**Six-wheel Mars rover construction kit**

**Who it is for**
- Children from eight up, who build a crewed Mars rover from a beam-and-pin kit, drive it and take it apart again.
- We sell online. Dead drives, jammed gears and wrongly fitted batteries come back as returns.

**Goals**
- Six wheels, cabin, camera mast; powered forward and reverse, and steerable.
- Children build without tools or glue. No joint needs more than 40 N.

**Targets**
- Volume: 100,000 kits a year.
- Price: about €45 retail, €14 landed.
- Built size, wheels at any angle: at most 270 mm long, 140 mm wide, 220 mm high.
- Mass with batteries: at most 550 g.
- Speed: at least 0.15 m/s on a level hard floor with fresh batteries.
- Drive supply: 6 V, 1.7 W when working, for 6 hours on one set of household batteries.
- Turns round within a clear space 1.5 m across.

**Abuse**
- A child may hold a driven wheel fast with the power on. The drive must recover.
- Any control turned by fingers takes 0.15 N m at either end of its travel.
- A battery put in backwards does no harm.
- The packed kit survives 1 m parcel drops.

**Standards**
- EN 71-1 and EN IEC 62115. The battery compartment opens only with a tool.

**Must fit our existing sets**
- 9 mm square grid.
- 5 mm round holes with a seat 6.2 mm wide and 0.9 mm deep at each mouth.
- Cross-shaped axles, 4.8 mm over arms 1.8 mm thick.
- Gears of module 1, 20° pressure angle.

**Maker**
- A toy firm with its own moulding hall, toolroom, printing, assembly and packing. Regular suppliers do sheet metal, wire, turning, die casting, electronics, textiles and cartons.

---

**What the rover has to do**

1.7 W at 6 V is 0.28 A, so six hours take 1.7 Ah. AAA cells hold about 1.1 Ah and fall short; AA alkalines hold over 2 Ah. A built-in lithium pack would need a charger, which the price won't carry. I take four AA cells in series.

The built rover should come to about 460 g, or 4.5 N. If a tenth of that resists rolling, the drive needs 0.45 N × 25 mm = 0.011 N m on 50 mm wheels. The severe cases are a wheel held fast and 0.15 N m on the steering.

**One motor, steered front wheels**

Two motors, one a side, would steer by skidding. At the same load each, they double the current to 0.56 A, or 3.4 Ah in six hours, and add a second gearbox to the cost. One motor with hand steering wins.

A whole front axle that swings about its middle is the simplest steering. Its wheels sit 45 mm out, so at 20° each moves 15 mm fore and aft. On kingpins 27 mm out, the wheel is only 18 mm from its pivot and moves 6 mm. I use kingpins. Moving each one a cell further out would make the rover about 139 mm wide at full lock, which leaves almost nothing for play under the 140 mm limit.

The axles are ten cells apart, 90 mm. Twelve cells would make the rover about 274 mm long at lock, over the limit. With the front and rear wheels 180 mm apart, 20° of lock gives a radius of 180 / tan 20° = 495 mm, and the outer front corner sweeps a circle about 1.2 m across. At 15° that circle passes 1.5 m.

A rocking suspension would suit the subject, but it needs moving side frames and a drive that follows them. For a level floor I keep the frame rigid and spend the money on the drive. Six wheels on a rigid frame fight each other, so the middle stub axles are 0.4 mm slimmer where they turn and can ride up a little over 1 mm, by estimate. Holes 0.4 mm larger would give the same room, but wouldn't hold a kit pin snugly. These axles take a small mould of their own, and are grey so that the child can tell them from the black front ones. The steered and driven wheels then carry the weight. I drive the rear axle because about four fifths of the cells' weight rests there.

**The drive between the rails**

The side beams leave 27.2 mm between them. A size 130 motor is 25 mm long with a 9 mm shaft, so it can't lie across. It stands upright, and its ten-tooth pinion turns a 34-tooth crown wheel. Three equal 28/12 compound gears and a 32-tooth output gear follow: 3.4 × 2.33³ × 2.67 = 115 to 1. At 9,000 rpm the wheels turn at 78 rpm, which is 0.20 m/s.

The motor's 0.7 mN m gives 0.0007 × 115 × 0.6 = 0.048 N m at the axle, four times the need. At stall it is 0.187 N m. That puts 187 / 9.6 = 19 N on the output teeth, or about 24 MPa on a 4.5 mm face of module 0.6 with a form factor of 0.3; damp nylon yields at about 40 MPa. The 104 mm rear axle sees 22 MPa in torsion, so it is glass-filled nylon. The crown wheel and the compound gears run on 2 mm steel pins, and the output gear's hub turns in plain bores. Two polycarbonate halves shut them all in and keep grit and loose pieces out. Polycarbonate is there for the parcel drops: the case holds a 17 g motor.

A stall draws 0.78 A. A resettable fuse that holds 0.3 A and trips at 0.6 A protects the motor on fresh cells, and recovers once the switch is off. It stays hot while tripped, so it hangs in air by its legs, clear of the case.

**Steering that stays where it is put**

A knob on the cabin roof turns an upright shaft. Equal bevel gears turn a lengthwise shaft, whose 18-tooth pinion moves a rack. The rack is also the track rod: its eyes sit on the knuckles 18 mm behind the kingpins, and it travels 18 × sin 20° = 6.2 mm each way. Lugs under it meet the chassis at full lock.

With half the weight on the front wheels, and 20 mm from kingpin to tyre contact, turning them without rolling takes about 2.3 N × 0.8 × 20 mm = 0.037 N m at the kingpins, which is 0.018 N m at the knob. The abuse load is eight times that. It puts 27 N on the bevel teeth, 9 mm beyond the last bearing: 243 N mm on a 7.5 mm³ section, 32 MPa. Torsion adds 18 MPa, which makes about 45 MPa combined. Damp nylon bears about 40 MPa plain and 100 MPa glass-filled, so both steering shafts are glass-filled. A soft bush, squeezed 1.2 mm between pinion and front bearing, holds the setting by friction.

**Frame, cabin and mast**

The frame is mostly ABS beams 8.8 mm square on the 9 mm grid, cored by pockets for mass and even cooling. Screws and nuts would need tools, so split acetal pins snap into the seats; I estimate 30 N to push one home. Acetal legs can flex many times. Cross axles are nylon. Plain bushes and kit gears are acetal, held on the axles by 0.03 mm grip ribs while the cross flanks take the torque.

The cabin is one ABS shell with a 1.7 mm wall, pushed on two axle pins. A boss inside makes the pin hole on its roof 8.8 mm deep, with a seat at each mouth; in the bare roof, 5.2 mm thick there, a pin would have 2.7 mm of play. Its amber polycarbonate glazing is glued in at the factory, since the child gets no glue. The mast is made of stock axles and couplers. It turns by hand, and a second soft bush holds its heading. The gears on the camera head mesh with nothing.

**Battery box**

Four cells side by side fit a box 63 mm wide. Its two rails are stock five-hole beams, glued underneath at the factory, because holes moulded into the box would have a seat at one mouth only. The glue stays out of the beams' seats, which leaves over 400 mm² for it; pulling the box off its four pegs, at about 120 N, puts 0.3 MPa on that. It sits at 34° behind the cabin, locked by a link on each side. Two lips stop a reversed cell 0.6 mm short of the plus button, so the circuit stays open. The lid's captive M2.5 screw goes into a brass insert and can't be lost. A two-pole slide switch gives forward, off and reverse.

The motor's lead runs from a socket in the raised end down behind the cabin. Jaws in the motor case close to 1 mm on its 1.4 mm cores, so a tug doesn't reach the solder.

**Making it**

At 100,000 kits a year, injection moulds pay for every plastic piece, and shared shapes keep their number down: one bevel gear serves seven places.
- Square beams need two mould halves and a slide on each side for their crossed holes; round-ended beams need only the halves.
- Pins lie in the parting, with a core pin from each end.
- Spur gears part across their teeth, bevel gears in the disc behind them. Kit spur gears fill through the hub.
- Axles part through one pair of arms.
- The cabin parts along its lower edge, with slides for the sides and nose.
- The case halves part at their rims. The battery case needs a slide for its socket windows.
- TPE tyres are stripped off their core, so their lip may undercut.
- Cell contacts are stamped from 0.3 mm steel and nickel plated; their springs are coiled wire.

Motor, switch, fuse, capacitor, sockets, plug, wire, cells, steel pins, screws and insert are bought.

**Building and service**

The factory closes the motor unit, glues the rails under the battery box, wires the box and glues the glazing. The child builds and joins the side frames, then adds rack, knuckles and front wheels, steering shafts, cabin, battery box, camera head and the other wheels. Cells change through one screw, and every kit joint comes apart again.

**Check**

- Size: met. With the wheels at full lock it is about 238 mm long and 121 mm wide; it is 193 mm high. The limits are 270, 140 and 220 mm.
- Mass: met by estimate, about 460 g of the 550 g allowed.
- Speed: met by calculation, 0.20 m/s against 0.15 m/s.
- Six hours: to be tested; it needs 1.7 Ah at a steady 6 V, but 2.1 Ah at the 1.2 V or so that a cell averages. That leaves no sure margin, so a make of cell that gives it must be found before release.
- Turning space: about 1.2 m by geometry. To be tested, because the four fixed wheels scrub.
- Joints under 40 N: a single peg to be tested, estimated at 30 N. Missed where several go home at once: pushed on squarely, the cabin's two posts need about 60 N and the battery box's four pegs about 120 N, so the child has to press them home one by one. Before release the grip must come down until these two, and every other piece that meets several pins at once, go home within 40 N and still hold when tested: that is 20 N at each post and 10 N at each of the box's pegs. The model doesn't have this lower grip yet.
- Held wheel: the gears are sized for it; the fuse is only on fresh cells. Below 4.6 V a stall draws less than 0.6 A and may heat the motor without a trip, while in a warm box the fuse may not hold the working 0.28 A. Either a cut-out that suits both must replace it, or the motor must be shown to bear a lasting stall and the fuse to hold when warm; recovery to be tested.
- 0.15 N m on the knob: the lengthwise shaft holds by calculation; teeth and knuckles to be tested.
- Reversed cell: met, the circuit stays open.
- Parcel drops and both standards, including the case's temperature beside a tripped fuse: to be tested.
- Kit interfaces: met. The holes under the battery box, on the cabin's roof and in the middle wheels' beams have the kit's full form too. The middle stub axles measure 4.4 mm over the arms where they turn, and the kit's 4.8 mm where bush and wheel sit.
- Tool-only battery access: met.
- Cost: not costed. One motor, hand steering, AA cells and shared moulds serve it, but the sum against €14 landed, moulds included, has to be done before release.

The weak spot is the rigid frame with one driven axle. By estimate, a ridge of more than 1 to 2 mm under the middle wheels unloads the driven ones, so this rover is for level floors. I chose that for the price, but it stays open until the client says whether level floors are enough; if not, the side frames must rock.

design.py (build123d, millimetres) builds the pieces and their assembly, and ends with product, the parts list, where each made piece names the folder of its shop programs. Its other words: bodies: what moves as one, the first standing still; joins: how the copies of a body hold; joints: a tree, each at 0 in the pose drawn; holds_by: the pair that keeps a setting, or hand, or load; stops: copies that meet at the end of a range; loops: pins that close a linkage; couples: gears, screws, belts and cables; rolls: how it runs on the floor; springs: their two ends; cables: drawn only; order: each copy with the way it comes from, and how far; show: about six seconds of the product at work; along: threaded on before the wire is fixed; yearly: how many are made in a year; spec: the ratings, loads, sizes and flows of such a product; drives: what moves each axis. Part 1 of 3:

FILE: design.py
"""Six-wheel Mars rover, built from a moulded beam-and-pin construction kit.

x runs across to the rover's left, y rearwards from the kingpins, z up from the floor.
"""
import math
from collections import defaultdict
from functools import cache

from build123d import *


# The kit's system
PITCH = 9
GAP = 0.1  # a piece ends this far inside its grid cell
WIDTH = PITCH - 2 * GAP
THIN = PITCH / 2 - 2 * GAP
DRAFT, OPEN_DRAFT = 0.6, 2  # on faces that fit, and in seats and pockets
LEAN = math.tan(math.radians(DRAFT))
HOLE_D, NOTCH = 5, (6, 1.5)
SEAT_D, SEAT_NOTCH, SEAT_DEPTH = 6.2, (6.8, 2.6), 0.9
POCKET, POCKET_DEPTH, BARREL_D, RIB = (6.6, 6.2), 2.4, 7, 1
SCALLOP, SCALLOP_DEPTH = ((0.9, 2.2), (2.3, 3.4)), 2.8  # half length and offset of a scallop's inner and outer edge
PIN_D, PIVOT_D, PIN_BORE, COLLAR_D = 5.08, 4.8, 3, 6  # a pin is snug in its hole, a pivot turns freely
BARB_D, BARB_W, BARB_RAMP, BARB_PLAY = 5.76, 3.2, 0.3, 0.03  # about 30 N push a pin home or draw it out, so that the kit comes apart
PIN_SLOT, PIN_SLOT_DEPTH = 1.3, 7.5
AXLE_D, AXLE_ARM = 4.8, 1.8
CROSS_PLAY = 0.03  # a side: an axle slides in a cross hole, whose flanks take the torque
GRIP_RIB, GRIP_AT, GRIP = (0.2, 1.2), 1.6, 0.03  # four small ribs hold it: 10 N slide a bush, 25 N a gear
LEAD_IN, CROSS_LAND = 0.4, 6
BUSH_D, FLUTE_D = 7.2, 1.8
COUPLER_WEB, SKIRT = 1, 2
FRICTION_LENGTH = 10.4  # free; squeezed 10% on the steering shaft and 20% on the mast
STUB_LENGTH, STUB_HEAD, STUB_SUNK = 29.5, 0.8, 0.15

TYRE_R, TYRE_EDGES, TYRE_CROWN, TYRE_BAND = 25, (0, 19), 8, 3.4
TREAD_BLOCKS, GROOVE_W, GROOVE_DEPTH, SIPE_W, SIPE_DEPTH, SIPE_ANGLE = 12, 2.2, 1.4, 0.7, 0.5, 5
RIM_R, RIM_FACE_R, RIM_W, RIM_STEP, RIM_WALL = 18, 16, 17.6, 15.6, 1.8
DISH_R, DISH_FLOOR, DISH_WALL, HUB_R, HUB_TOP = (5.5, 13), 9, 2.2, 3.7, 12.5
HUB_LAND, HUB_RIBS = 4, (5.5, 10)  # where the hub's hole runs straight, and where it grips
SPOKES, SPOKE_PHASE = 6, 43
TYRE_STRETCH, TYRE_KEY, RIM_BEAD, RIM_BEAD_Z = 0.15, (1.2, 3, 1.2), 0.5, 11
AXLE_Z = TYRE_R
MIDDLE_PLAY = 0.4  # lets each middle wheel ride about 1.3 up, so that the steered and the driven wheels carry the rover
FRONT_AXLE, MIDDLE_AXLE, REAR_AXLE = 1, 11, 21  # in pitches behind the kingpins

# Gears of the kit
MODULE, PRESSURE_ANGLE, BACKLASH = 1, 20, 0.12
PINION_TEETH, LARGE_TEETH, BEVEL_TEETH, DISH_TEETH = 18, 33, 12, 26
BEVEL_DISC, BEVEL_SLIT, DISH_HUB = 0.8, (6.4, 1), 2.7

# Steering
KINGPIN, STEERING_ARM = 3, 2  # in pitches
LOCK = 20  # degrees each way
RACK_TEETH, RACK_LUG, RACK_PARTING = 12, (2, 2), -2
RACK_TRAVEL = STEERING_ARM * PITCH * math.sin(math.radians(LOCK))
KNOB, CABIN_POST, MAST = 6, 8, 10  # in pitches behind the kingpins

# Camera head
CAGE_R, CAGE_HALF, CAGE_WALL, CAGE_HUB, CAGE_WINDOW = 11.3, 9.8, 1.5, 13.3, (-7.8, 9.5)
CAGE_BAY, HEAD_REACH = (4.3, 6), 24  # half widths of the recess in each end wall, which would guide a side gear in

# Tilted frame: a link of two pitches ties the angle beam's foot to the upright, three pitches under the pivot
UPRIGHT, PIVOT_LEVEL = 14, 6
TILT = math.degrees(math.atan2(3, 1) - math.acos((3**2 + 10 - 2**2) / (2 * 3 * math.sqrt(10))))
LEVER_DROOP = 17

# Motor unit, about the rear axle
CASE_HALF, CASE_WALL = 1.5 * PITCH - GAP, 1.5
CASE_FRONT, CASE_R, CASE_TAIL_R, TOWER_REAR, TOWER_TOP = -76.4, 12, 5.5, -37.3, 46.8
CASE_SOCKETS = [(-4 * PITCH, PITCH), (-7 * PITCH, 2 * PITCH), (-8 * PITCH, 0), (-8 * PITCH, 4 * PITCH)]
CASE_SCREWS = [(-19.2, -9.8), (-63, -6.2), (-66, 43.2)]
SOCKET_D, EYE_DEPTH, CASE_SCREW_SUNK = 7.3, 3.8, 4.2
LEAD_Z, LEAD_JAW, LEAD_PINCH = 27, 2, 1  # the case's screws draw two jaws this close on the lead
TRAIN_MODULE, TRAIN_SHIFT, TRAIN_BACKLASH = 0.6, 0.3, 0.1
TRAIN_PINION, TRAIN_WHEEL, OUTPUT_TEETH = 12, 28, 32
CROWN_MODULE, MOTOR_TEETH, CROWN_TEETH, MOTOR_PINION_FACE = 0.5, 10, 34, 5
GEAR_FACE, OUTPUT_FACE, GEAR_STEP, FIRST_FACE, GEAR_COLLAR = 2.2, 4.5, 2.6, -4.2, 0.3
GEAR_PIN_D, GEAR_PIN_LENGTH, GEAR_BORE, GEAR_BOSS_D = 2, 22, 2.15, 4.1
OUTPUT_HUB_D, OUTPUT_AT = 7.3, FIRST_FACE + 3 * GEAR_STEP + OUTPUT_FACE / 2
LAST_CENTRE = TRAIN_MODULE * (TRAIN_PINION + OUTPUT_TEETH) / 2
STAGE_CENTRE = TRAIN_MODULE * (TRAIN_PINION + TRAIN_WHEEL) / 2
GEAR_PINS = [-LAST_CENTRE - k * STAGE_CENTRE for k in (3, 2, 1, 0)]  # crown wheel, then the three compound gears
RATIO = CROWN_TEETH / MOTOR_TEETH * (TRAIN_WHEEL / TRAIN_PINION) ** 3 * OUTPUT_TEETH / TRAIN_PINION
MOTOR_X, MOTOR_Y, MOTOR_Z = -3.5, GEAR_PINS[0], 15.5
CROWN_RING, CROWN_DISC, CROWN_TIP, CROWN_ROOT = (8.3, 9.5), 1.2, 2.15, 3.4  # tip and root from the motor's axis
CROWN_BACK, CROWN_NOSE = MOTOR_X - CROWN_ROOT - CROWN_DISC, 6  # its long hub keeps it square on its pin
GEAR_FLOAT, CROWN_FLOAT, CROWN_PAD_D = 0.15, 0.05, 3  # a pad behind the mesh lets the crown give 0.1 at most: contact ratio 1.2
MOTOR_D, MOTOR_FLATS, MOTOR_BODY, MOTOR_CAP, MOTOR_TABS = 20.1, 15.1, 25, 5, 3  # can motor, size 130
MOTOR_SHAFT, MOTOR_SHAFT_L, MOTOR_BOSS, MOTOR_BOSS_H, TERMINAL_X = 2, 9, 6.1, 1.6, 6.6
MOTOR_RPM, MOTOR_TORQUE, MOTOR_STALL, EFFICIENCY = 9000, 0.0007, 0.0027, 0.6  # on the cells, through the fuse; N m
SCREW_D, SCREW_PILOT, SCREW_CLEAR, SCREW_HEAD = 2.2, 1.7, 2.5, 4.2

# Battery box, about the pivot on its rails' top
BOX_HALF, BOX_FRONT, BOX_REAR, BOX_HIGH, BOX_WALL, BOX_FLOOR = 31.5, -19.5, 53.5, 18, 1.7, 1.5
BOX_CORNER, BOX_EDGE = 1.3, 1
LID_T, PARTITION_Y, PARTITION_T = 1.6, -6.2, 1.6
BAY_FRONT, BAY_REAR, DECK = PARTITION_Y + PARTITION_T / 2, BOX_REAR - BOX_WALL, BOX_HIGH - LID_T
PATCH, PATCH_X, PATCH_Z = (8, 7), 11, 13.4
JACK_FLANGE, JACK_BODY, JACK_PITCH, JACK_PIN, JACK_TAG, PLUG_HEAD = (9.6, 7, 0.9), (6, 4.4, 6.2), 2.5, (1, 5), 2.5, (7.8, 6.8, 2)
JACK_Y, JACK_Z, JACK_LIP = BOX_FRONT + 0.8, DECK - JACK_FLANGE[1] / 2, (3.2, 1.2)
CELL_D, CELL_LENGTH, CELL_NUB, CELL_PITCH = 14.3, 50.3, (5.1, 1.2), 14.7  # AA cell, IEC LR6: 49.2 to 50.5 long, its nub 5.5 x 1 at worst
CELLS_X, CELL_Z = [(k - 1.5) * CELL_PITCH for k in range(4)], BOX_FLOOR + CELL_D / 2
CONTACT_T, CONTACT_W, CONTACT_H, CONTACT_PAD, BUTTON_D, BUTTON_H = 0.3, 10.4, 14.6, 0.6, 3.2, 0.6
CONTACT_BARB = [(0, 1.5), (0.2, 3), (0, 3)]  # out from the edge, up; it bites into the case
CONTACT_HOLE, CONTACT_HOLE_Y = 1.5, 1.9
PLUS_REACH = CONTACT_PAD + CONTACT_T + BUTTON_H
GUARD, GUARD_GAP, GUARD_TOP = (1, 2.2), 6.2, 11.5  # from the wall: a reversed cell stops 0.6 short of the plus button
SPRING_WIRE, SPRING_D, SPRING_COILS, SPRING_FREE = 0.45, 5.4, 3, 8.5  # 4.6 N on a usual cell, 3.3 N on the shortest
SPRING_FITTED = BAY_REAR - BAY_FRONT - PLUS_REACH - CELL_LENGTH - CONTACT_PAD - CONTACT_T
TONGUE, COVER_BOSS, COVER_SEAT, SEAM = (3.8, 2.2, 1.4), 1.8, 0.3, (1.1, 0.9)
LID_SCREW, COVER_SCREWS = (0, 54), [(-25, -12), (25, -12)]
CAPTIVE_D, CAPTIVE_LENGTH, CAPTIVE_THREAD, CAPTIVE_NECK, CAPTIVE_HEAD = 2.5, 10, 4, 1.8, (5, 2)  # DIN 7964, M2.5
LID_HOLE, LUG_R, LUG_FOOT, INSERT_D = 2.05, 3.3, 6, 3.5
INSERT_TOP = BOX_HIGH - CAPTIVE_LENGTH + CAPTIVE_THREAD
SWITCH_AT, SWITCH_SIZE, SWITCH_LEVER, SWITCH_TRAVEL = (0, -10.4, 10.4), (13, 6.6, 3.5), (2, 1.5, 4), 2
SLIDER, SLIDER_TONGUE = (18, 3.6, 1.4), (29, 1)
FUSE_AT, FUSE_D, FUSE_T, FUSE_LEGS = (19.5, -12, 8.4), 7.4, 3, 5  # it stays hot while it is tripped, so it hangs clear of the case
FUSE_WIRE, FUSE_LEG, FUSE_LAP, FUSE_BEND = 0.5, 6, 1.7, 0.5
LEAD_D, LINK_D = 1.4, 0.9
SWITCH_PINS = [(x, y) for y in (-1.65, 1.65) for x in (-3.75, -1.25, 1.25, 3.75)]

# Cabin, about the kingpin line at axle height.
# Rows: y; half width at the hem; waist x, z; shoulder x, z; eave x, z; ridge z
CABIN_HEM, CABIN_WALL, BEAD, BEAD_W = 18, 1.7, 0.7, 1.4
CABIN_ROWS = [
    (5.6, 7, 6, 24, 4.5, 28, 2, 30, 30.5),
    (6.2, 13, 11.5, 28, 9, 36, 4, 39, 39.5),
    (8.4, 21, 19, 30, 15.5, 40.5, 7, 43.5, 44),
    (10.6, 27, 25, 31, 20, 42.5, 8.5, 45, 45),
    (16, 29, 27, 33, 22.5, 44.5, 9, 47.5, 47.5),
    (25, 31.5, 29, 35, 25.5, 48, 10, 52.5, 53),
    (35, 33.5, 30.5, 38, 26, 53.5, 11, 58.5, 58.5),
    (44, 35, 32, 40, 26.5, 56.5, 11, 60, 60.5),
    (51, 37.5, 35.5, 42, 31, 57, 13, 61.5, 62),
    (58, 38.5, 37, 44, 34.5, 58, 15, 62.5, 63),
    (70, 40, 38.5, 45, 35.5, 58, 16, 63.5, 64),
    (84, 41.5, 39.5, 46, 36, 58.5, 16, 64, 64.5),
    (98, 41.5, 39.5, 46, 36, 60, 16, 64.5, 64.5),
    (112, 41.5, 39.5, 46, 36, 61, 16, 64.5, 64.5),
]
CABIN_EDGE = [(-10, 26.5), (13, 26.5), (15, 28), (30, 30.5), (47.5, 32.5), (49, 25), (52, 22.8), (82.5, 22.8), (83, 29.5), (101, 58),
              (107, 63), (125, 63)]  # y, z
NOSE_NOTCH = [(11.5, 33), (12, 30), (16, 29.5), (17.5, 26)]  # x, z
NOSE_PANEL = [(16, 20), (15.5, 38.5), (13, 40.5), (6, 42)]  # x, z
ROOF_NOTCH = [(6, 81), (6, 93), (17, 100.5), (27, 105.5), (36, 105.5), (36, 120)]  # x, y
SPINE, SPINE_HIGH = [(27, 49), (16, 60), (15, 86), (27, 95), (31, 110)], 1.3  # x, y
WINDSCREEN = [(6.5, 15.6), (6.5, 34.2)]  # x, y
SKYLIGHT = [(7, 41), (9, 42.3), (19.3, 42.2), (19.4, 51.4), (7, 53.5)]
SIDE_WINDOW = [(10.5, 12.6), (19.4, 13.2), (26, 32.5), (20.8, 37.7), (13, 38.2)]
DOOR = [(54.5, 25.8), (72.5, 26.2), (83.5, 48), (81.5, 55.6), (60.5, 56), (51.5, 35)]  # y, z
DOOR_WINDOW = [(62, 47), (74.5, 47), (78, 55.3), (64.6, 55.3)]  # at the mouth of its bevel
SILL = [(51.5, 35), (47.5, 33.2), (30.5, 31.2), (28.5, 37.3), (22.5, 36.8), (16.5, 33.3), (13.3, 27.2)]
SILL_RIB = [(25.5, 37), (25, 45)]
ARCH, ARCH_SUNK = [*SILL[2:], (13, 22), (31, 22)], 0.6  # the panel under the sill's arch
HAUNCH = [(61, 56.5), (57, 56.5), (47, 48.5), (39.5, 37), (38.5, 34), (51, 34)]  # y, z
HAUNCH_FOOT, HAUNCH_LEAN = (33, 38), 2  # x, z; degrees
BEAD_CLIPS, CLIP = [(78, 55.6), (56.8, 48), (52.5, 38.5), (70, 26.2), (22.5, 36.6)], 2.4  # y, z
TURRET_R, TURRET_TOP, SOCKET_TOP, KNOB_BOSS_R, KNOB_BOSS_TOP = 8.2, 73, 76.5, 4.6, 67.2
TUBE_R, TUBE_BOTTOM = 4, 6 * PITCH + GAP
POST_D, POST_LAND, POST_GRIP = 7.4, 7.3, 0.02  # about 30 N push each post on its axle pin
GLASS_PEGS, GLASS_PEG_R, GLASS_FOOT, GLASS_SEAT, GLUE_GAP = [(0, 38.2), (-14, 57), (14, 57)], 1.5, 53, 2.4, 0.06
GLASS_T, GLASS_SINK, GLASS_HEM, GLASS_REAR = 1.3, 0.5, 37, 61

X, Y, Z = Vector(1, 0, 0), Vector(0, 1, 0), Vector(0, 0, 1)
UP = (Align.CENTER, Align.CENTER, Align.MIN)
DOWN = (Align.CENTER, Align.CENTER, Align.MAX)


# Features that the kit's pieces share
def polar(radius, radians):
    return radius * math.cos(radians), radius * math.sin(radians)


def outline(points):
    with BuildSketch() as shape:
        with BuildLine():
            Polyline(*points, close=True)
        make_face()
    return shape.sketch


def turned(points):
    """A body of revolution about z through points (r, z)."""
    with BuildPart() as body:
        with BuildSketch(Plane.XZ):
            add(outline(points))
        revolve(axis=Axis.Z)
    return body.part


def drafted(shape, start, end, taper=DRAFT):
    """A sketch at z = start that narrows by its draft on the way to z = end."""
    with BuildPart() as body:
        with BuildSketch(Plane.XY.offset(start)):
            add(shape)
        extrude(amount=end - start, taper=taper)
    return body.part


def core_pin(d, depth, taper=DRAFT):
    """A drafted round of diameter d at z = 0, reaching down."""
    return turned([(0, 0), (d / 2, 0), (d / 2 - depth * math.tan(math.radians(taper)), -depth), (0, -depth)])


def disc(d):
    return Face(Wire.make_circle(d / 2))


def slot(length, width):
    with BuildSketch() as shape:
        SlotOverall(length, width)
    return shape.sketch


@cache
def pin_hole(length=WIDTH):
    """A notched hole along z, with a seat for a collar or barb at each mouth."""
    with BuildPart() as hole:
        for mouth, way in ((length / 2, -1), (-length / 2, 1)):
            for shape in (disc(HOLE_D + length * LEAN), slot(*NOTCH)):
                add(drafted(shape, mouth, 0))
            for shape in (disc(SEAT_D), slot(*SEAT_NOTCH)):
                add(drafted(shape, mouth, mouth + way * SEAT_DEPTH, OPEN_DRAFT))
    return hole.part


@cache
def grip_ribs():
    """Four ribs about z = 0 that stand into a cross hole, two in each of two opposite corners; each has a ramp all round."""
    (wide, long), wall = GRIP_RIB, AXLE_ARM / 2 + CROSS_PLAY
    with BuildPart() as rib:
        for y, spread in ((AXLE_ARM / 2 - GRIP, 0), (wall + CROSS_PLAY, 0.4)):
            with BuildSketch(Plane.XZ.offset(-y)):
                with Locations((GRIP_AT, 0)):
                    Rectangle(wide + spread, long + 2 * spread)
        loft(ruled=True)
    with BuildPart() as ribs:
        with PolarLocations(0, 2):
            add([rib.part, rib.part.mirror(Plane((0, 0, 0), z_dir=X - Y))])
    return ribs.part


@cache
def cross_hole(bottom, top, land=None, ribs=None, play=CROSS_PLAY):
    """A cross-shaped hole along z, with a lead-in at each mouth; a long one has draft beyond its straight land.
    ribs: the heights at which it grips, in the middle of the land if none are named."""
    low, high = land or (bottom + LEAD_IN, top - LEAD_IN)
    with BuildPart() as hole:
        for sides in ((AXLE_D, AXLE_ARM), (AXLE_ARM, AXLE_D)):
            with Locations((0, 0, low)):
                Box(*(s + 2 * play for s in sides), high - low, align=UP)
            for mouth, throat, edge in ((top, top - LEAD_IN, high), (bottom, bottom + LEAD_IN, low)):
                grown = 2 * (abs(throat - edge) * LEAN + play)
                if throat != edge:
                    add(drafted(Face.make_rect(*(s + grown for s in sides)), throat, edge))
                add(drafted(Face.make_rect(*(s + grown + LEAD_IN for s in sides)), mouth, throat, math.degrees(math.atan(0.5))))
        for z in [(low + high) / 2] if ribs is None else ribs:
            with Locations((0, 0, z)):
                add(grip_ribs(), mode=Mode.SUBTRACT)
    return hole.part


@cache
def peg(cells=1, root=0, d=PIN_D):
    """A split peg along x, from the border of two cells through so many more. Each leg ends in a barb with a ramp both ways."""
    r, end, collar = d / 2, cells * PITCH - GAP, GAP + SEAT_DEPTH - BARB_PLAY
    barb, tip = end - SEAT_DEPTH + BARB_PLAY, [(PIVOT_D / 2 - 0.05, end), (0, end)]
    with BuildPart() as body:
        add(turned([(0, barb), (r, barb), (BARB_D / 2, barb + BARB_RAMP), (BARB_D / 2, barb + BARB_RAMP + 0.1), *tip]), rotation=(0, 90, 0))
        Box(3 * end, 2 * BARB_D, BARB_W, mode=Mode.INTERSECT)  # a barb stands out only where its leg can give
        add(turned([(0, root), (COLLAR_D / 2, root), (COLLAR_D / 2, collar), (r, collar), (r, barb + BARB_RAMP), *tip]),
            rotation=(0, 90, 0))
        with Locations((end, 0, 0)):
            add(core_pin(PIN_BORE, end - max(root, 0)), rotation=(0, 90, 0), mode=Mode.SUBTRACT)
            Box(2 * PIN_SLOT_DEPTH, PIN_SLOT, 2 * BARB_D, mode=Mode.SUBTRACT)
    return body.part


def scallops(between, thickness):
    """Pockets that core out a beam beside the places between its holes."""
    (short, inner), (long, outer) = SCALLOP
    depth = min(SCALLOP_DEPTH, thickness / 2 - 0.6)
    shape = outline([(-short, inner), (short, inner), (long, outer), (-long, outer)])
    pair = [drafted(shape, way * thickness / 2, way * (thickness / 2 - depth), OPEN_DRAFT) for way in (1, -1)]
    with BuildPart() as pockets:
        with Locations(*between):
            with PolarLocations(0, 2):
                add(pair)
    return pockets.part


@cache
def barrel_pocket():
    """The pocket in a square beam's top that bares the barrel of a hole along y, and its rib."""
    with BuildPart() as pocket:
        with Locations((0, 0, WIDTH / 2)):
            Box(*POCKET, POCKET_DEPTH, align=DOWN)
        Cylinder(BARREL_D / 2, WIDTH, rotation=(90, 0, 0), mode=Mode.SUBTRACT)
        Box(WIDTH, RIB, BARREL_D + 0.6, mode=Mode.SUBTRACT)
    return pocket.part


# Beams
def square_beam(holes, keyed=False):
    """Holes along z in the end cells and every second one, along y in the others; keyed: the last is a cross hole."""
    cells = [Location((k * PITCH, 0, 0), (90 * (k % 2), 0, 0)) for k in range(holes)]
    with BuildPart() as beam:
        with BuildSketch():
            with Locations(((holes - 1) * PITCH / 2, 0)):
                RectangleRounded(holes * PITCH - 2 * GAP, WIDTH, 0.3)
        extrude(amount=WIDTH / 2, both=True, taper=DRAFT)
        with Locations(*cells[:holes - keyed]):
            add(pin_hole(), mode=Mode.SUBTRACT)
        if keyed:
            with Locations(cells[-1]):
                add(cross_hole(-WIDTH / 2, WIDTH / 2, (-2.5, 2.5)), mode=Mode.SUBTRACT)
        with Locations(*cells):
            with Locations(Rotation(90, 0, 0), Rotation(-90, 0, 0)):
                add(barrel_pocket(), mode=Mode.SUBTRACT)
    return beam.part


def round_beam(holes, arm=1, thickness=WIDTH):
    """A beam with round ends along x; with an arm along y it is an angle beam."""
    cells = [Location((k * PITCH, 0, 0)) for k in range(holes)] + [Location((0, k * PITCH, 0), 90) for k in range(1, arm)]
    between = [Location(((k + 0.5) * PITCH, 0, 0)) for k in range(holes - 1)] + [Location((0, (k + 0.5) * PITCH, 0), 90)
                                                                                 for k in range(arm - 1)]
    with BuildPart() as beam:
        for length, angle in [((holes - 1) * PITCH, 0), ((arm - 1) * PITCH, 90)][:min(arm, 2)]:
            with BuildSketch():
                with PolarLocations(length / 2, 1, start_angle=angle):
                    SlotCenterToCenter(length, WIDTH)
            extrude(amount=thickness / 2, both=True, taper=DRAFT)
        add([at * pin_hole(thickness) for at in cells], mode=Mode.SUBTRACT)
        add(scallops(between, thickness), mode=Mode.SUBTRACT)
    return beam.part


def peg_beam(sides, d=PIN_D):
    """Three holes along z, and pegs along y at the end cells."""
    with BuildPart() as beam:
        with BuildSketch():
            with Locations((PITCH, 0)):
                RectangleRounded(3 * PITCH - 2 * GAP, WIDTH, 0.3)
        extrude(amount=WIDTH / 2, both=True, taper=DRAFT)
        with Locations(*[Location((x, side * PITCH / 2, 0), 90 * side) for x in (0, 2 * PITCH) for side in sides]):
            add(peg(root=-0.3, d=d))
        with Locations(*[(k * PITCH, 0, 0) for k in range(3)]):
            add(pin_hole(), mode=Mode.SUBTRACT)
        add(scallops([(PITCH / 2, 0), (1.5 * PITCH, 0)], WIDTH), mode=Mode.SUBTRACT)
    return beam.part


def make_square_beam_3():
    return square_beam(3)


def make_square_beam_5():
    return square_beam(5)


def make_square_beam_7():
    return square_beam(7)


def make_square_beam_9():
    return square_beam(9)


def make_square_beam_11():
    return square_beam(11)


def make_mast_beam():
    return square_beam(5, keyed=True)


def make_round_beam_3():
    return round_beam(3)


def make_round_beam_5():
    return round_beam(5)


def make_round_beam_7():
    return round_beam(7)


def make_angle_beam_2():
    return round_beam(2, arm=2)


def make_angle_beam_3():
    return round_beam(3, arm=3)


def make_thin_angle_beam():
    return round_beam(3, arm=3, thickness=THIN)


def make_peg_beam():
    return peg_beam(sides=(1,))


def make_peg_frame():
    return peg_beam(sides=(1, -1))


def make_knuckle():
    return peg_beam(sides=(1, -1), d=PIVOT_D)


def make_bearing_block():
    """Three cells with a smooth front and a skirt: upright holes at the ends, the steering shaft's bearing between them."""
    ends, middle = [Location((0, 0, 0)), Location((2 * PITCH, 0, 0))], Location((PITCH, 0, 0), (90, 0, 0))
    with BuildPart() as block:
        with BuildSketch() as plan:
            with Locations((PITCH, 0)):
                RectangleRounded(3 * PITCH - 2 * GAP, WIDTH, 0.3)
        extrude(plan.sketch, amount=WIDTH / 2, taper=DRAFT)
        extrude(plan.sketch, amount=-WIDTH / 2 - SKIRT, taper=DRAFT)
        with Locations((PITCH, 0, -WIDTH / 2)):
            Box(3 * PITCH - 2.4, POCKET[1], SKIRT, align=DOWN, mode=Mode.SUBTRACT)
        with Locations(*ends, middle):
            add(pin_hole(), mode=Mode.SUBTRACT)
        with Locations(*[end * Rotation(-90, 0, 0) for end in ends], middle * Rotation(90, 0, 0), middle * Rotation(-90, 0, 0)):
            add(barrel_pocket(), mode=Mode.SUBTRACT)
    return block.part


def make_eye_peg():
    """An eye of four lobes along z, with a notch in each, on a peg along x."""
    with BuildPart() as eye:
        with BuildSketch():
            Circle(WIDTH / 2)
            with PolarLocations(WIDTH / 2 + 0.9, 4, start_angle=45):
                Circle(1.6, mode=Mode.SUBTRACT)
        extrude(amount=WIDTH / 2, both=True, taper=DRAFT)
        with Locations((PITCH / 2, 0, 0)):
            add(peg(root=-1.2))
        with PolarLocations(0, 2, angular_range=180):
            add(pin_hole(), mode=Mode.SUBTRACT)
    return eye.part


# Pins, axles and bushes
def pin(behind, ahead):
    """A hollow split pin along x, through so many cells each side of its collar."""
    with BuildPart() as body:
        add(peg(ahead))
        add(peg(behind), rotation=(0, 0, 180))
    return body.part


def make_pin():
    return pin(1, 1)


def make_long_pin():
    return pin(1, 2)


def make_pivot_pin():
    return pin(2, 2)


def axle(length):
    """A cross axle along x, from the origin."""
    r = AXLE_D / 2
    with BuildPart() as body:
        with BuildSketch(Plane.YZ):
            Rectangle(AXLE_D + 1, AXLE_ARM)
            Rectangle(AXLE_ARM, AXLE_D + 1)
        extrude(amount=length)
        blank = turned([(0, 0), (r - LEAD_IN, 0), (r, LEAD_IN), (r, length - LEAD_IN), (r - LEAD_IN, length), (0, length)])
        add(blank, rotation=(0, 90, 0), mode=Mode.INTERSECT)
    return body.part


def make_axle_36():
    return axle(4 * PITCH)


def make_axle_45():
    return axle(5 * PITCH)


def make_axle_54():
    return axle(6 * PITCH)


def make_axle_72():
    return axle(8 * PITCH)


def make_axle_81():
    return axle(9 * PITCH)


def make_wheel_axle():
    return axle(2 * (2.5 * PITCH + STUB_LENGTH))


def make_stub_axle():
    with BuildPart() as body:
        add(axle(STUB_LENGTH))
        Cylinder(COLLAR_D / 2 - 0.05, STUB_HEAD, rotation=(0, 90, 0), align=UP)
    return body.part


def make_middle_stub_axle():
    """Its journal and head are smaller by the middle wheel's play; bush and wheel sit on the full cross."""
    journal, end = (AXLE_D - MIDDLE_PLAY) / 2, PITCH - GAP
    with BuildPart() as body:
        add(axle(STUB_LENGTH))
        add(turned([(journal, -1), (AXLE_D, -1), (AXLE_D, end), (journal, end)]), rotation=(0, 90, 0), mode=Mode.SUBTRACT)
        Cylinder((COLLAR_D - MIDDLE_PLAY) / 2 - 0.05, STUB_HEAD - MIDDLE_PLAY / 2, rotation=(0, 90, 0), align=UP)
    return body.part


def axle_pin(d):
    """A split peg toward -x and a cross axle toward +x"""
    with BuildPart() as body:
        add(peg(d=d), rotation=(0, 0, 180))
        with Locations((-LEAD_IN, 0, 0)):
            add(axle(PITCH + LEAD_IN - GAP))
        Cylinder(COLLAR_D / 2, SEAT_DEPTH, rotation=(0, 90, 0), align=DOWN)
    return body.part


def make_axle_pin():
    return axle_pin(PIN_D)


def make_mast_pin():
    return axle_pin(PIVOT_D)


def bush(length, web=0, **hole):
    """A fluted sleeve along z; with a web in the middle, which bridges the flutes too, it couples two axles."""
    with BuildPart() as body:
        with BuildSketch():
            Circle(BUSH_D / 2)
            with PolarLocations(BUSH_D / 2 + 0.1, 4, start_angle=45):
                Circle(FLUTE_D / 2, mode=Mode.SUBTRACT)
        extrude(amount=length / 2, both=True, taper=DRAFT)
        add(cross_hole(-length / 2, length / 2, **hole), mode=Mode.SUBTRACT)
        if web:
            Cylinder(BUSH_D / 2 - 0.1, web)
    return body.part


def make_half_bush():
    return bush(THIN)


def make_bush():
    return bush(WIDTH)


def make_friction_bush():
    """A soft bush, squeezed endwise against a bearing: its drag keeps the steering and the mast where they are set"""
    return bush(FRICTION_LENGTH, ribs=(), play=-GRIP)


def make_coupler():
    return bush(2 * PITCH + COUPLER_WEB, COUPLER_WEB, land=(-CROSS_LAND, CROSS_LAND), ribs=(-5, -2.5, 2.5, 5))


# Gears
def flank(module, teeth, shift, backlash):
    """Radius and half angle of an involute tooth at its root, base, middle and tip."""
    alpha, pitch_r = math.radians(PRESSURE_ANGLE), module * teeth / 2
    base, root, tip = pitch_r * math.cos(alpha), pitch_r - (1.25 - shift) * module, pitch_r + (1 + shift) * module
    half = (math.pi * module / 2 + 2 * shift * module * math.tan(alpha) - backlash) / (2 * pitch_r) + math.tan(alpha) - alpha
    start = max(base, root + 0.1 * module)
    pressure = [(r, math.acos(min(base / r, 1))) for r in (root, start, (start + tip) / 2, tip)]
    return [(r, half - math.tan(a) + a) for r, a in pressure]


def teeth_outline(module, teeth, shift=0, backlash=BACKLASH):
    """A spur gear's outline, with a tooth on +x."""
    points, step = flank(module, teeth, shift, backlash), 2 * math.pi / teeth
    edges = []
    for k in range(teeth):
        rising = [polar(r, k * step - a) for r, a in points]
        falling = [polar(r, k * step + a) for r, a in reversed(points)]
        edges += [Edge.make_line(*rising[:2]), Edge.make_three_point_arc(*rising[1:]), Edge.make_line(rising[-1], falling[0]),
                  Edge.make_three_point_arc(*falling[:3]), Edge.make_line(*falling[2:]),
                  Edge.make_line(falling[-1], polar(points[0][0], (k + 1) * step - points[0][1]))]
    return Face(Wire(edges))


def spur_gear(teeth, rim_r, web, bosses=()):
    """A kit gear along z: teeth with bevelled ends, a cored web, a hub with a cross hole."""
    tip, half = MODULE * (teeth / 2 + 1) + 0.1, WIDTH / 2
    with BuildPart() as gear:
        with BuildSketch():
            add(teeth_outline(MODULE, teeth))
        extrude(amount=half, both=True)
        add(turned([(0, -half), (tip - 2, -half), (tip, 1.2 - half), (tip, half - 1.2), (tip - 2, half), (0, half)]), mode=Mode.INTERSECT)
        with BuildSketch() as recess:
            Circle(rim_r)
            Circle(BUSH_D / 2, mode=Mode.SUBTRACT)
            if bosses:
                with Locations(*bosses):
                    Circle(WIDTH / 2 - 0.1, mode=Mode.SUBTRACT)
        for z in (web / 2, -half):
            extrude(recess.sketch.moved(Pos(0, 0, z)), amount=half - web / 2, mode=Mode.SUBTRACT)
        add(cross_hole(-half, half), mode=Mode.SUBTRACT)
        if bosses:
            with Locations(*bosses):
                add(pin_hole(), mode=Mode.SUBTRACT)
    return gear.part


def make_pinion():
    return spur_gear(PINION_TEETH, rim_r=6.4, web=3)


def make_large_gear():
    return spur_gear(LARGE_TEETH, rim_r=13.9, web=3, bosses=[Location(polar(PITCH, k * math.pi / 2), 90 * k + 90) for k in range(4)])


def bevel_teeth(teeth, rim_r):
    """Straight teeth toward +z, whose cones meet one pitch above the back; it suits a mate of twelve teeth."""
    cone, pitch_r, drop = math.atan2(teeth, BEVEL_TEETH), MODULE * teeth / 2, MODULE * BEVEL_TEETH / 2
    virtual = teeth / math.cos(cone)
    back_r, apex = MODULE * virtual / 2, Vector(0, 0, PITCH)
    side = [polar(r, math.pi / virtual - a) for r, a in flank(MODULE, virtual, 0, BACKLASH)]
    side.append((side[-1][0] + 1, side[-1][1] + 0.5))

    def gap_section(scale):
        left, right = ([apex + Vector(pitch_r + (h - back_r) * math.cos(cone), way * t, (h - back_r) * math.sin(cone) - drop) * scale
                        for h, t in side] for way in (1, -1))
        return Wire([Edge.make_line(right[0], left[0]), Edge.make_line(*left[:2]), Edge.make_three_point_arc(*left[1:4]),
                     Edge.make_line(*left[3:]), Edge.make_line(left[4], right[4]), Edge.make_line(right[4], right[3]),
                     Edge.make_three_point_arc(*right[3:0:-1]), Edge.make_line(right[1], right[0])])

    tip_slope = (pitch_r + MODULE * math.cos(cone)) / (drop - MODULE * math.sin(cone))
    shoulder = PITCH - rim_r / tip_slope
    with BuildPart() as gear:
        add(turned([(0, 0), (rim_r, 0), (rim_r, shoulder), ((PITCH - THIN) * tip_slope, THIN), (0, THIN)]))
        gap = Solid.make_loft([gap_section(0.55), gap_section(1.5)],
                              ruled=True) & Solid.make_box(40, 40, PITCH, Plane((-20, -20, BEVEL_DISC)))
        with PolarLocations(0, teeth, start_angle=180 / teeth):
            add(gap, mode=Mode.SUBTRACT)
    return gear.part


def make_bevel_gear():
    with BuildPart() as gear:
        add(bevel_teeth(BEVEL_TEETH, rim_r=7.2))
        add(cross_hole(0, THIN), mode=Mode.SUBTRACT)
        with BuildSketch():
            with PolarLocations(0, 2, angular_range=180):
                SlotOverall(*BEVEL_SLIT)
        extrude(amount=THIN, mode=Mode.SUBTRACT)  # the cross runs on in four slits
    return gear.part


def make_dish_gear():
    floor = THIN - DISH_HUB
    with BuildPart() as gear:
        add(bevel_teeth(DISH_TEETH, rim_r=13.2))
        add(turned([(0, THIN), (0, floor), (9.2, floor), (9.6, THIN)]), mode=Mode.SUBTRACT)
        Cone(BUSH_D / 2, BUSH_D / 2 + 0.05, DISH_HUB, align=DOWN)
        add(cross_hole(-DISH_HUB, floor), mode=Mode.SUBTRACT)
        with PolarLocations(6.2, 4):
            Cylinder(1.7, 2 * THIN, mode=Mode.SUBTRACT)
    return gear.part


def make_rack():
    """The track rod: teeth between two eyes, pitch line on z = 0, and lugs that meet the chassis at full lock."""
    root, step, slope = -1.25 * MODULE, math.pi * MODULE, math.tan(math.radians(PRESSURE_ANGLE))
    half = step / 4 - BACKLASH / 2
    with BuildPart() as rack:
        with Locations((0, 0, -WIDTH / 2)):
            Box(2 * KINGPIN * PITCH, WIDTH - 0.8, WIDTH / 2 + root, align=UP)
        with BuildSketch(Plane.XZ):
            with GridLocations(step, 1, RACK_TEETH, 1):
                add(outline([(-half + root * slope, root), (half - root * slope, root), (half - MODULE * slope, MODULE),
                             (MODULE * slope - half, MODULE)]))
        extrude(amount=WIDTH / 2 - 0.4, both=True)
        with GridLocations(2 * KINGPIN * PITCH, 1, 2, 1):
            add(turned([(0, -WIDTH / 2), (WIDTH / 2 - 0.05, -WIDTH / 2), (WIDTH / 2, RACK_PARTING), (WIDTH / 2 - 0.1, WIDTH / 2),
                        (0, WIDTH / 2)]))
            add(pin_hole(), mode=Mode.SUBTRACT)
        with GridLocations(PITCH + 0.5, 1, 4, 1):
            add(drafted(Face.make_rect(PITCH - 1, WIDTH - 4), -WIDTH / 2, root - 1.6, OPEN_DRAFT), mode=Mode.SUBTRACT)
        lug_x = 1.5 * PITCH - GAP + RACK_TRAVEL + RACK_LUG[0] / 2
        with Locations((-lug_x, 0, root), (lug_x, 0, root)):
            Box(RACK_LUG[0], WIDTH / 2, WIDTH / 2 + root + RACK_LUG[1], align=DOWN)
    return rack.part


def cage_room():
    """The cage's hollow, which opens toward +z, less the fins that would carry a planet gear."""
    with BuildPart() as room:
        with BuildSketch(Plane.XY.offset(-CAGE_R)):
            with Locations((0, sum(CAGE_WINDOW) / 2)):
                Rectangle(2 * (CAGE_HALF - CAGE_WALL) - 0.6, CAGE_WINDOW[1] - CAGE_WINDOW[0] - 0.6)
        extrude(amount=2 * CAGE_R + 1, taper=-1)
        with BuildSketch(Plane.YZ):
            Circle(CAGE_R - CAGE_WALL)
            Rectangle(2 * CAGE_R, 2 * CAGE_R, align=(Align.CENTER, Align.MIN))
        extrude(amount=CAGE_HUB, both=True, mode=Mode.INTERSECT)
        (seat, mouth), reach = CAGE_BAY, CAGE_R + 1
        bay = disc(2 * seat) + outline([(-seat, 0), (seat, 0), (mouth, reach), (-mouth, reach)])
        add(prism(bay, Plane.YZ, -CAGE_HUB, CAGE_HUB) & drafted(Face.make_rect(2 * (CAGE_HALF - 1), 2 * reach), reach, -reach, 1))
        with BuildSketch(Plane.XY.offset(5)):
            with GridLocations(1, 15, 1, 2):
                Rectangle(1, 6)
        extrude(amount=-15, taper=-DRAFT, mode=Mode.SUBTRACT)
    return room.part


def make_cage():
    """A differential's cage along x, which serves as the camera's body."""
    inner, stem = CAGE_R - CAGE_WALL, HEAD_REACH - PITCH
    half = [(CAGE_R, CAGE_HALF - 0.3), (CAGE_R - 0.3, CAGE_HALF), (4.2, CAGE_HALF), (4, CAGE_HUB), (0, CAGE_HUB)]
    with BuildPart() as cage:
        add(turned([(r, -z) for r, z in reversed(half)] + half), rotation=(0, 90, 0))
        with Locations((0, 0, -stem)):
            Cone(BUSH_D / 2, BUSH_D / 2 + 0.1, stem - inner + 0.5, align=UP)  # hub on the mast's arm
        with Locations(*[(way * (CAGE_HALF + 1), *polar(7.6, math.radians(a))) for way in (1, -1) for a in (25, 90, 155)]):
            Cylinder(2, 3, rotation=(0, 90, 0))  # studs that would drive a ring gear
        add(cage_room(), mode=Mode.SUBTRACT)
        for way in (90, -90):
            add(cross_hole(CAGE_HALF - CAGE_WALL - 1.5, CAGE_HUB), rotation=(0, way, 0), mode=Mode.SUBTRACT)
        add(cross_hole(-stem, 1.5 - inner, ribs=(1.4 - stem, 3.5 - stem)), mode=Mode.SUBTRACT)  # a double grip carries the camera
    return cage.part


# Wheels
def rim_room():
    """The hollow behind a rim's dish."""
    inner = RIM_R - RIM_WALL
    return turned([(HUB_R, 0), (inner, 0), (inner - 0.25, RIM_STEP - RIM_WALL), (DISH_R[1] + 0.7, RIM_W - DISH_WALL - 0.6),
                   (DISH_R[0] + 0.7, DISH_FLOOR - DISH_WALL + 0.4), (HUB_R + 0.1, DISH_FLOOR - DISH_WALL + 0.4)])


def tyre_keys(play=0.0):
    """Lugs on the rim's step that take the tyre round"""
    long, wide, high = TYRE_KEY
    with BuildPart() as keys:
        with Locations((0, 0, RIM_STEP - 0.2)):
            with PolarLocations(RIM_FACE_R, SPOKES):
                Box(2 * (long + play), wide + play, high + 0.2 + play, align=UP)
    return keys.part


def make_rim():
    with BuildPart() as rim:
        add(tyre_keys())
        add(turned([(0, 0), (RIM_R - 0.2, 0), (RIM_R, RIM_BEAD_Z), (RIM_R + RIM_BEAD, RIM_BEAD_Z), (RIM_R - 0.3, RIM_STEP),
                    (RIM_FACE_R, RIM_STEP), (RIM_FACE_R, RIM_W - 0.3),
                    (RIM_FACE_R - 0.3, RIM_W), (DISH_R[1] + 1.8, RIM_W), (DISH_R[1], RIM_W - 0.8), (DISH_R[0], DISH_FLOOR),
                    (HUB_R + 0.2, DISH_FLOOR),
                    (HUB_R, HUB_TOP), (0, HUB_TOP)]))
        add(rim_room(), mode=Mode.SUBTRACT)
        with BuildSketch(Plane.XY.offset(DISH_FLOOR - DISH_WALL)):
            with PolarLocations(0, SPOKES, start_angle=SPOKE_PHASE):
                add(outline([(6.9, -0.9), (12.2, -1.4), (12.2, 1.4), (6.9, 0.9)]))  # between the two arms of a spoke
            with PolarLocations(0, SPOKES, start_angle=SPOKE_PHASE + 180 / SPOKES):
                add(outline([(7.6, -0.3), (12.3, -3.1), (12.8, 0), (12.3, 3.1), (7.6, 0.3)]))
        extrude(amount=RIM_W, taper=-DRAFT, mode=Mode.SUBTRACT)
        with Locations((0, 0, RIM_W - 0.8)):
            with PolarLocations(RIM_FACE_R - 1.6, SPOKES, start_angle=SPOKE_PHASE):
                Cone(0.8, 0.4, 1.1, align=UP)  # mock bolt heads
            with PolarLocations(RIM_FACE_R - 1, SPOKES, start_angle=SPOKE_PHASE - 14):
                with Locations((0, 0, 0.5)):
                    Box(2.4, 0.4, 1, align=UP, mode=Mode.SUBTRACT)  # mock joints of the ring
        add(cross_hole(0, HUB_TOP, (HUB_LAND, HUB_TOP - LEAD_IN), HUB_RIBS), mode=Mode.SUBTRACT)
    return rim.part


def make_tyre():
    """An open shell: tread band, outer wall and a sleeve that is stretched over the rim."""
    (inner, outer), band, seat = TYRE_EDGES, TYRE_R - TYRE_BAND, RIM_R - TYRE_STRETCH
    tread = [(TYRE_R - 1.2, inner), (TYRE_R - 0.6, inner + 0.5), (TYRE_R - 0.2, inner + 2.3), (TYRE_R, TYRE_CROWN),
             (TYRE_R - 0.2, outer - 3), (TYRE_R - 0.6, outer - 1.2), (TYRE_R - 1.2, outer - 0.7)]
    wall = [(21.4, outer - 0.7), (21, outer), (19.8, outer), (19.4, outer - 0.6), (18.2, outer - 0.4), (RIM_FACE_R + 0.05, RIM_W - 0.2),
            (RIM_FACE_R + 0.05, RIM_STEP)]
    sleeve = [(seat - 0.3, RIM_STEP), (seat + RIM_BEAD, RIM_BEAD_Z - GAP), (seat, RIM_BEAD_Z - GAP),
              (seat, RIM_BEAD_Z - 1.6),  # its lip snaps behind the bead
              (RIM_R + 0.4, RIM_BEAD_Z - 2.4), (RIM_R + 1.6, RIM_BEAD_Z - 2.4), (RIM_R + 1.8, RIM_STEP - 1)]
    with BuildPart() as tyre:
        add(turned([*tread, *wall, *sleeve, (band, RIM_STEP - 1), (band + 0.6, inner)]))
        with BuildSketch(Plane.XY.offset(RIM_BEAD_Z - 1.5)):
            with PolarLocations((RIM_R + 2 + band) / 2, TREAD_BLOCKS, start_angle=180 / TREAD_BLOCKS):
                Rectangle(3, 1.4)
        extrude(amount=RIM_STEP - RIM_BEAD_Z + 1, taper=-1)  # ribs between sleeve and band
        add(tyre_keys(GAP), mode=Mode.SUBTRACT)
        with BuildPart(mode=Mode.PRIVATE) as groove:
            with BuildSketch(Plane.XZ):
                floor = TYRE_R - GROOVE_DEPTH
                add(outline([(floor - 0.2, inner - 1), (TYRE_R + 1, inner - 1), (TYRE_R + 1, outer), (21.6, outer), (22, outer - 2.4),
                             (floor - 0.3, outer - 5), (floor, TYRE_CROWN)]))
            extrude(amount=GROOVE_W / 2, both=True)
        with PolarLocations(0, TREAD_BLOCKS):
            add(groove.part, mode=Mode.SUBTRACT)
        with BuildSketch(Plane.XY.offset(inner)):
            for angle in (-SIPE_ANGLE, SIPE_ANGLE):
                with PolarLocations(TYRE_R, TREAD_BLOCKS, start_angle=180 / TREAD_BLOCKS + angle):
                    add(outline([(-SIPE_DEPTH, 0), (SIPE_DEPTH, -SIPE_W), (SIPE_DEPTH, SIPE_W)]))
        extrude(amount=outer - inner, mode=Mode.SUBTRACT)
    return tyre.part


# Cabin and glazing
def mirrored(half):
    """An outline that is symmetric about x = 0, from its points at +x."""
    return outline([*half, *[(-x, v) for x, v in reversed(half)]])


def blended(rows, at):
    """A point of the smooth curve that the rows guide, from the first row at 0 to the last at 1."""
    rows = [[2 * a - b for a, b in zip(rows[0], rows[1])], *rows, [2 * a - b for a, b in zip(rows[-1], rows[-2])]]
    k = min(max(int(at * (len(rows) - 3)), 0), len(rows) - 4)
    t = at * (len(rows) - 3) - k
    weights = (1 - t) ** 3, 3 * t**3 - 6 * t * t + 4, -3 * t**3 + 3 * t * t + 3 * t + 1, t**3
    return [sum(w * v for w, v in zip(weights, column)) / 6 for column in zip(*rows[k:k + 4])]


def skin_point(along, around):
    """A point of the cabin's skin: along from nose to tail, around from the right hem over the roof."""
    y, hem, *knees, ridge = blended(CABIN_ROWS, along)
    half = [(hem, CABIN_HEM), *zip(knees[::2], knees[1::2])]
    corners = [*[(-x, z) for x, z in half], (0, ridge), *reversed(half)]
    guide = [p for a, b in zip(corners, corners[1:]) for p in (a, ((a[0] + b[0]) / 2, (a[1] + b[1]) / 2))] + [corners[-1]]
    x, z = blended(guide, around)
    return Vector(x, y, z)


@cache
def skin(offset=0.0, fade=False):
    """The cabin's solid body, grown by offset; with fade, it sinks into the plain body toward the skylight."""
    sections, count, around = [], 2 * len(CABIN_ROWS) - 2, 32
    for along in (k / count for k in range(count + 1)):
        spots = [k / around for k in range(around + 1)]
        points = [skin_point(along, s) for s in spots]
        normals = [(skin_point(along, s + 0.001) - p).cross(skin_point(along + 0.001, s) - p).normalized() for s, p in zip(spots, points)]
        normals = [(n + Vector(-m.X, m.Y, m.Z)).normalized() for n, m in zip(normals, reversed(normals))]
        grown = offset * math.tanh((points[0].Y - 52) / 8) if fade else offset
        shift = grown * sum(n.Y for n in normals) / len(normals)
        moved = [p + Y * shift + Vector(n.X, 0, n.Z) * (grown - shift * n.Y) / (n.X**2 + n.Z**2) for p, n in zip(points, normals)]
        for k in (0, -1):
            moved[k] = Vector(moved[k].X, moved[k].Y, CABIN_HEM + offset / 2)
        sections.append(Wire([Edge.make_spline(moved, parameters=spots), Edge.make_line(moved[-1], moved[0])]))
    return Solid.make_loft(sections)


def prism(shape, plane, start, end):
    with BuildPart() as body:
        with BuildSketch(plane.offset(start)):
            add(shape)
        extrude(amount=end - start)
    return body.part


def stroke(points, close=False):
    """A strip of a bead's width along a line."""
    with BuildSketch() as strip:
        for a, b in zip(points, points[1:] + points[:close]):
            with Locations(Location(((a[0] + b[0]) / 2, (a[1] + b[1]) / 2), math.degrees(math.atan2(b[1] - a[1], b[0] - a[0])))):
                SlotCenterToCenter(math.dist(a, b), BEAD_W)
    return strip.sketch

@cache
def windows(inset=0.0):
    """The four window openings, as seen from above; what is set into them has draft."""
    panes = [mirrored(WINDSCREEN), mirrored(SKYLIGHT), outline(SIDE_WINDOW), outline([(-x, y) for x, y in reversed(SIDE_WINDOW)])]
    bottom, top, round_by = GLASS_HEM + 2, 64, 0.8
    rounded = [offset(offset(pane, -inset - round_by, kind=Kind.INTERSECTION, mode=Mode.PRIVATE), round_by, mode=Mode.PRIVATE)
               for pane in panes]
    with BuildPart() as openings:
        add([drafted(pane, bottom, top, 1 if inset else 0) for pane in rounded])
        with Locations((0, KNOB * PITCH, top)):
            add(core_pin(2 * (KNOB_BOSS_R + 0.4 + inset), top - bottom, OPEN_DRAFT if inset else -DRAFT), mode=Mode.SUBTRACT)
    return openings.part


@cache
def under_cabin():
    """All that lies below the cabin's lower edge."""
    with BuildPart() as space:
        add(prism(outline([*CABIN_EDGE, (CABIN_EDGE[-1][0], 0), (CABIN_EDGE[0][0], 0)]), Plane.YZ, -60, 60))
        add(prism(mirrored(NOSE_NOTCH), Plane.XZ, -13, -CABIN_EDGE[0][0]))
    return space.part


@cache
def cabin_outside():
    """The cabin as a solid, with everything that shows on it."""
    knob, turret = KNOB * PITCH, CABIN_POST * PITCH
    with BuildPart() as body:
        add(skin())
        with BuildSketch(Plane.XY.offset(57)):
            add(mirrored([(x + 2.5, y) for x, y in SPINE]))
        add(extrude(amount=11, taper=20, mode=Mode.PRIVATE) & skin(SPINE_HIGH, fade=True))
        add(prism(mirrored(NOSE_PANEL), Plane.XZ, -12, 0) - skin(-0.5), mode=Mode.SUBTRACT)
        porthole = Plane.YZ * drafted(outline(DOOR_WINDOW), 40, 34.5, 25)
        add([side - skin(-0.5) for side in (porthole, porthole.mirror(Plane.YZ))], mode=Mode.SUBTRACT)
        haunch = prism(outline(HAUNCH), Plane.YZ, 25, 45) & skin().rotate(Axis((HAUNCH_FOOT[0], 0, HAUNCH_FOOT[1]), Y), HAUNCH_LEAN)
        add([haunch, haunch.mirror(Plane.YZ)])
        add([prism(outline(ARCH), Plane.YZ, start, start + 35) - skin(-ARCH_SUNK) for start in (-50, 15)], mode=Mode.SUBTRACT)
        beads = stroke(DOOR, close=True) + stroke(SILL) + stroke(SILL_RIB)
        with BuildSketch(mode=Mode.PRIVATE) as clips:
            with Locations(*BEAD_CLIPS):
                Rectangle(CLIP, CLIP)
        for start in (-50, 15):
            add(prism(beads, Plane.YZ, start, start + 35) & skin(BEAD))
            add(prism(clips.sketch, Plane.YZ, start, start + 35) & skin(BEAD + 0.3))
        nose_edge = [*NOSE_NOTCH[:-1], (17.5, CABIN_EDGE[0][1]), (23, CABIN_EDGE[0][1])]
        nose_edge = [(x + 0.3, z + 0.4) for x, z in nose_edge]
        add(prism(stroke([(-x, z) for x, z in reversed(nose_edge)] + nose_edge), Plane.XZ, -12, 0) & skin(BEAD))
        with Locations((0, turret, 0)):
            add(turned([(0, 60), (TURRET_R + 0.3, 60), (TURRET_R, TURRET_TOP - 0.7), (TURRET_R - 0.7, TURRET_TOP), (4.5, TURRET_TOP),
                        (4.4, SOCKET_TOP), (0, SOCKET_TOP)]))
        with Locations((0, knob, 58)):
            Cone(KNOB_BOSS_R + 0.15, KNOB_BOSS_R, KNOB_BOSS_TOP - 58, align=UP)
        steps = [(7, 10, knob + 4, KNOB_BOSS_TOP - 0.8), (11, 7, turret - 7, 68.5),  # width, length, y, top
                 (12.6, 1.2, turret - 9.6, 69.3), (18.6, 1.2, turret, TURRET_TOP + 0.8), (18, 1.2, turret - 9.6, 64.9),
                 (23, 1.2, turret, 65.9)]
        for width, length, y, top in steps:
            with BuildSketch(Plane.XY.offset(top)):
                with Locations((0, y)):
                    Rectangle(width, length - 0.2 * (top < 66))
            extrude(amount=61.5 - top, taper=-DRAFT)
        add(windows(), mode=Mode.SUBTRACT)
        for z, wider in ((55, -0.3), (80, 0.6)):
            with BuildSketch(Plane.XY.offset(z)):
                add(mirrored([(x + wider, y - wider) for x, y in ROOF_NOTCH]))
        loft(ruled=True, mode=Mode.SUBTRACT)
    return body.part


def cabin_post(length):
    """A tube whose bore only narrows: it guides an axle pin, and a short land grips the tips of its arms"""
    guide, land = AXLE_D / 2 + CROSS_PLAY, AXLE_D / 2 - POST_GRIP
    return turned([(guide + LEAD_IN, 0), (POST_D / 2, 0), (POST_D / 2 + 0.5, length), (land - 0.6, length), (land - 0.25, PITCH + 0.5),
                   (land, PITCH), (land, POST_LAND), (guide, POST_LAND - LEAD_IN), (guide + POST_LAND * LEAN, LEAD_IN)])


@cache
def cabin_room():
    """The cabin's hollow, less its posts, its pegs and the tube round the knob's axle"""
    knob, turret, seat = KNOB * PITCH, CABIN_POST * PITCH, 3.5 * PITCH
    with BuildPart() as room:
        add(skin(-CABIN_WALL))
        with Locations((0, turret, 58)):
            Cone(TURRET_R - CABIN_WALL + 0.2, TURRET_R - CABIN_WALL, TURRET_TOP - CABIN_WALL - 58, align=UP)
        with BuildSketch(Plane.XY.offset(58)):
            with Locations((0, turret - 6.5)):
                Rectangle(7.4, 6)
        extrude(amount=8.6, taper=1)
        add(drafted(Pos(0, turret - 10.5) * Face.make_rect(3.8, 4.4), 58, KNOB_BOSS_TOP - 2.5, 1))
        with Locations((0, knob, 0)):
            add(turned([(0, TUBE_BOTTOM), (TUBE_R, TUBE_BOTTOM), (TUBE_R + 0.3, 66), (0, 66)]), mode=Mode.SUBTRACT)
        with Locations((0, turret, SOCKET_TOP - WIDTH)):  # a boss makes the roof's pin hole a whole cell deep
            Cone(WIDTH / 2, WIDTH / 2 + 0.06, TURRET_TOP - SOCKET_TOP + WIDTH, align=UP, mode=Mode.SUBTRACT)
        with Locations(*GLASS_PEGS):
            add(turned([(0, GLASS_FOOT), (GLASS_PEG_R - LEAD_IN, GLASS_FOOT), (GLASS_PEG_R, GLASS_FOOT + LEAD_IN),
                        (GLASS_PEG_R, GLASS_FOOT + GLASS_SEAT), (GLASS_PEG_R + 0.2, 66), (0, 66)]), mode=Mode.SUBTRACT)
        with Locations((-2 * PITCH, turret, seat), (2 * PITCH, turret, seat)):
            add(cabin_post(64 - seat), mode=Mode.SUBTRACT)
    return room.part


def cabin_holes():
    with BuildPart() as holes:
        with Locations((0, KNOB * PITCH, TUBE_BOTTOM - 1)):
            Cone(HOLE_D / 2 + 0.25, HOLE_D / 2 + 0.08, KNOB_BOSS_TOP - TUBE_BOTTOM + 1, align=UP)
        with Locations(Location((0, CABIN_POST * PITCH, SOCKET_TOP - WIDTH / 2), 45)):
            with PolarLocations(0, 2, angular_range=180):
                add(pin_hole())
    return holes.part


def make_cabin():
    with BuildPart() as cabin:
        add(cabin_outside())
        add(cabin_room(), mode=Mode.SUBTRACT)
        add(under_cabin(), mode=Mode.SUBTRACT)
        add(cabin_holes(), mode=Mode.SUBTRACT)
    return cabin.part


def glazing_bounds():
    return prism(outline([(-5, GLASS_HEM), (0, GLASS_HEM), (30, GLASS_HEM + 5), (GLASS_REAR - 4, 52), (GLASS_REAR, 52.5), (GLASS_REAR, 80),
                          (-5, 80)]), Plane.YZ, -45, 45)


@cache
def glazing_outside():
    """A liner that lies under the roof, with four panes that stand up into the windows."""
    with BuildPart() as body:
        add(skin(-CABIN_WALL - 0.15))
        add(windows(0.15) & skin(-GLASS_SINK))
    return body.part


@cache
def glazing_room():
    with BuildPart() as room:
        add(skin(-CABIN_WALL - 0.15 - GLASS_T))
        add(windows(GLASS_T) & skin(-GLASS_SINK - GLASS_T - 0.3))
        with Locations(*[(x, y, GLASS_FOOT) for x, y in GLASS_PEGS]):
            Cone(GLASS_PEG_R + GLASS_T, GLASS_PEG_R + GLASS_T + 0.35, 10, align=UP, mode=Mode.SUBTRACT)
    return room.part


def glazing_bores():
    """Three that are glued on the cabin's pegs, and one that clears its tube."""
    r = GLASS_PEG_R + GLUE_GAP
    with BuildPart() as bores:
        with Locations(*GLASS_PEGS):
            add(turned([(0, GLASS_FOOT), (r, GLASS_FOOT), (r, GLASS_FOOT + GLASS_SEAT), (GLASS_PEG_R + 0.4, 66), (0, 66)]))
        with Locations((0, KNOB * PITCH, 64)):
            add(core_pin(2 * (KNOB_BOSS_R + 0.65), 64 - GLASS_FOOT, OPEN_DRAFT))
    return bores.part


def make_glazing():
    with BuildPart() as glazing:
        add(glazing_outside())
        add(glazing_room(), mode=Mode.SUBTRACT)
        add(glazing_bounds(), mode=Mode.INTERSECT)
        add(glazing_bores(), mode=Mode.SUBTRACT)
    return glazing.part


# Motor unit
def case_body(side, inset=0.0):
    """Trunk, tower and eye, drawn with draft from the parting out to one side; the left half reaches round the output gear."""
    low, front, top, rear = CASE_R - inset, CASE_FRONT + inset, TOWER_TOP - inset, TOWER_REAR - inset
    step, ramp = low + 1.6, TOWER_REAR + 5.5 - inset / 4  # room for a socket behind the tower
    rounds = [((0, PITCH), WIDTH / 2 - inset), *[((0, 0), CASE_TAIL_R - inset)] * (side < 0), *[(CASE_SCREWS[0], 3.5)] * (not inset)]
    with BuildPart() as body:
        with BuildSketch():
            with Locations((-inset if side < 0 else 0, 0)):  # an end wall shuts the right half under the axle
                Rectangle(5 - rear, 2 * low, align=(Align.MAX, Align.CENTER))
            if side > 0:
                Circle(low)
        extrude(amount=CASE_HALF - inset, taper=DRAFT)
        with BuildSketch():
            with Locations((front, -low)):
                RectangleRounded(rear - front, top + low, 2.5 - inset, align=Align.MIN)
        extrude(amount=CASE_HALF - inset, taper=DRAFT)
        with BuildSketch():
            add(outline([(rear - 2, 0), (ramp + 4, 0), (ramp + 4, step - 2.2), (ramp, step), (rear - 2, step)]))
        extrude(amount=CASE_HALF - inset, taper=DRAFT)
        for at, r in rounds:
            with Locations(at):
                Cone(r, r - (CASE_HALF - inset) * LEAN, CASE_HALF - inset, align=UP)
    left = Plane.YZ * body.part
    return left if side > 0 else left.mirror(Plane.YZ)


def pillar(side, at, d, tip):
    """A drafted boss from a case half's side wall in to x = tip."""
    length = CASE_HALF - 1 - side * tip
    with BuildPart() as boss:
        with Locations(Location((tip, *at), (0, 90 * side, 0))):
            Cone(d / 2, d / 2 + length * LEAN, length, align=UP)
    return boss.part
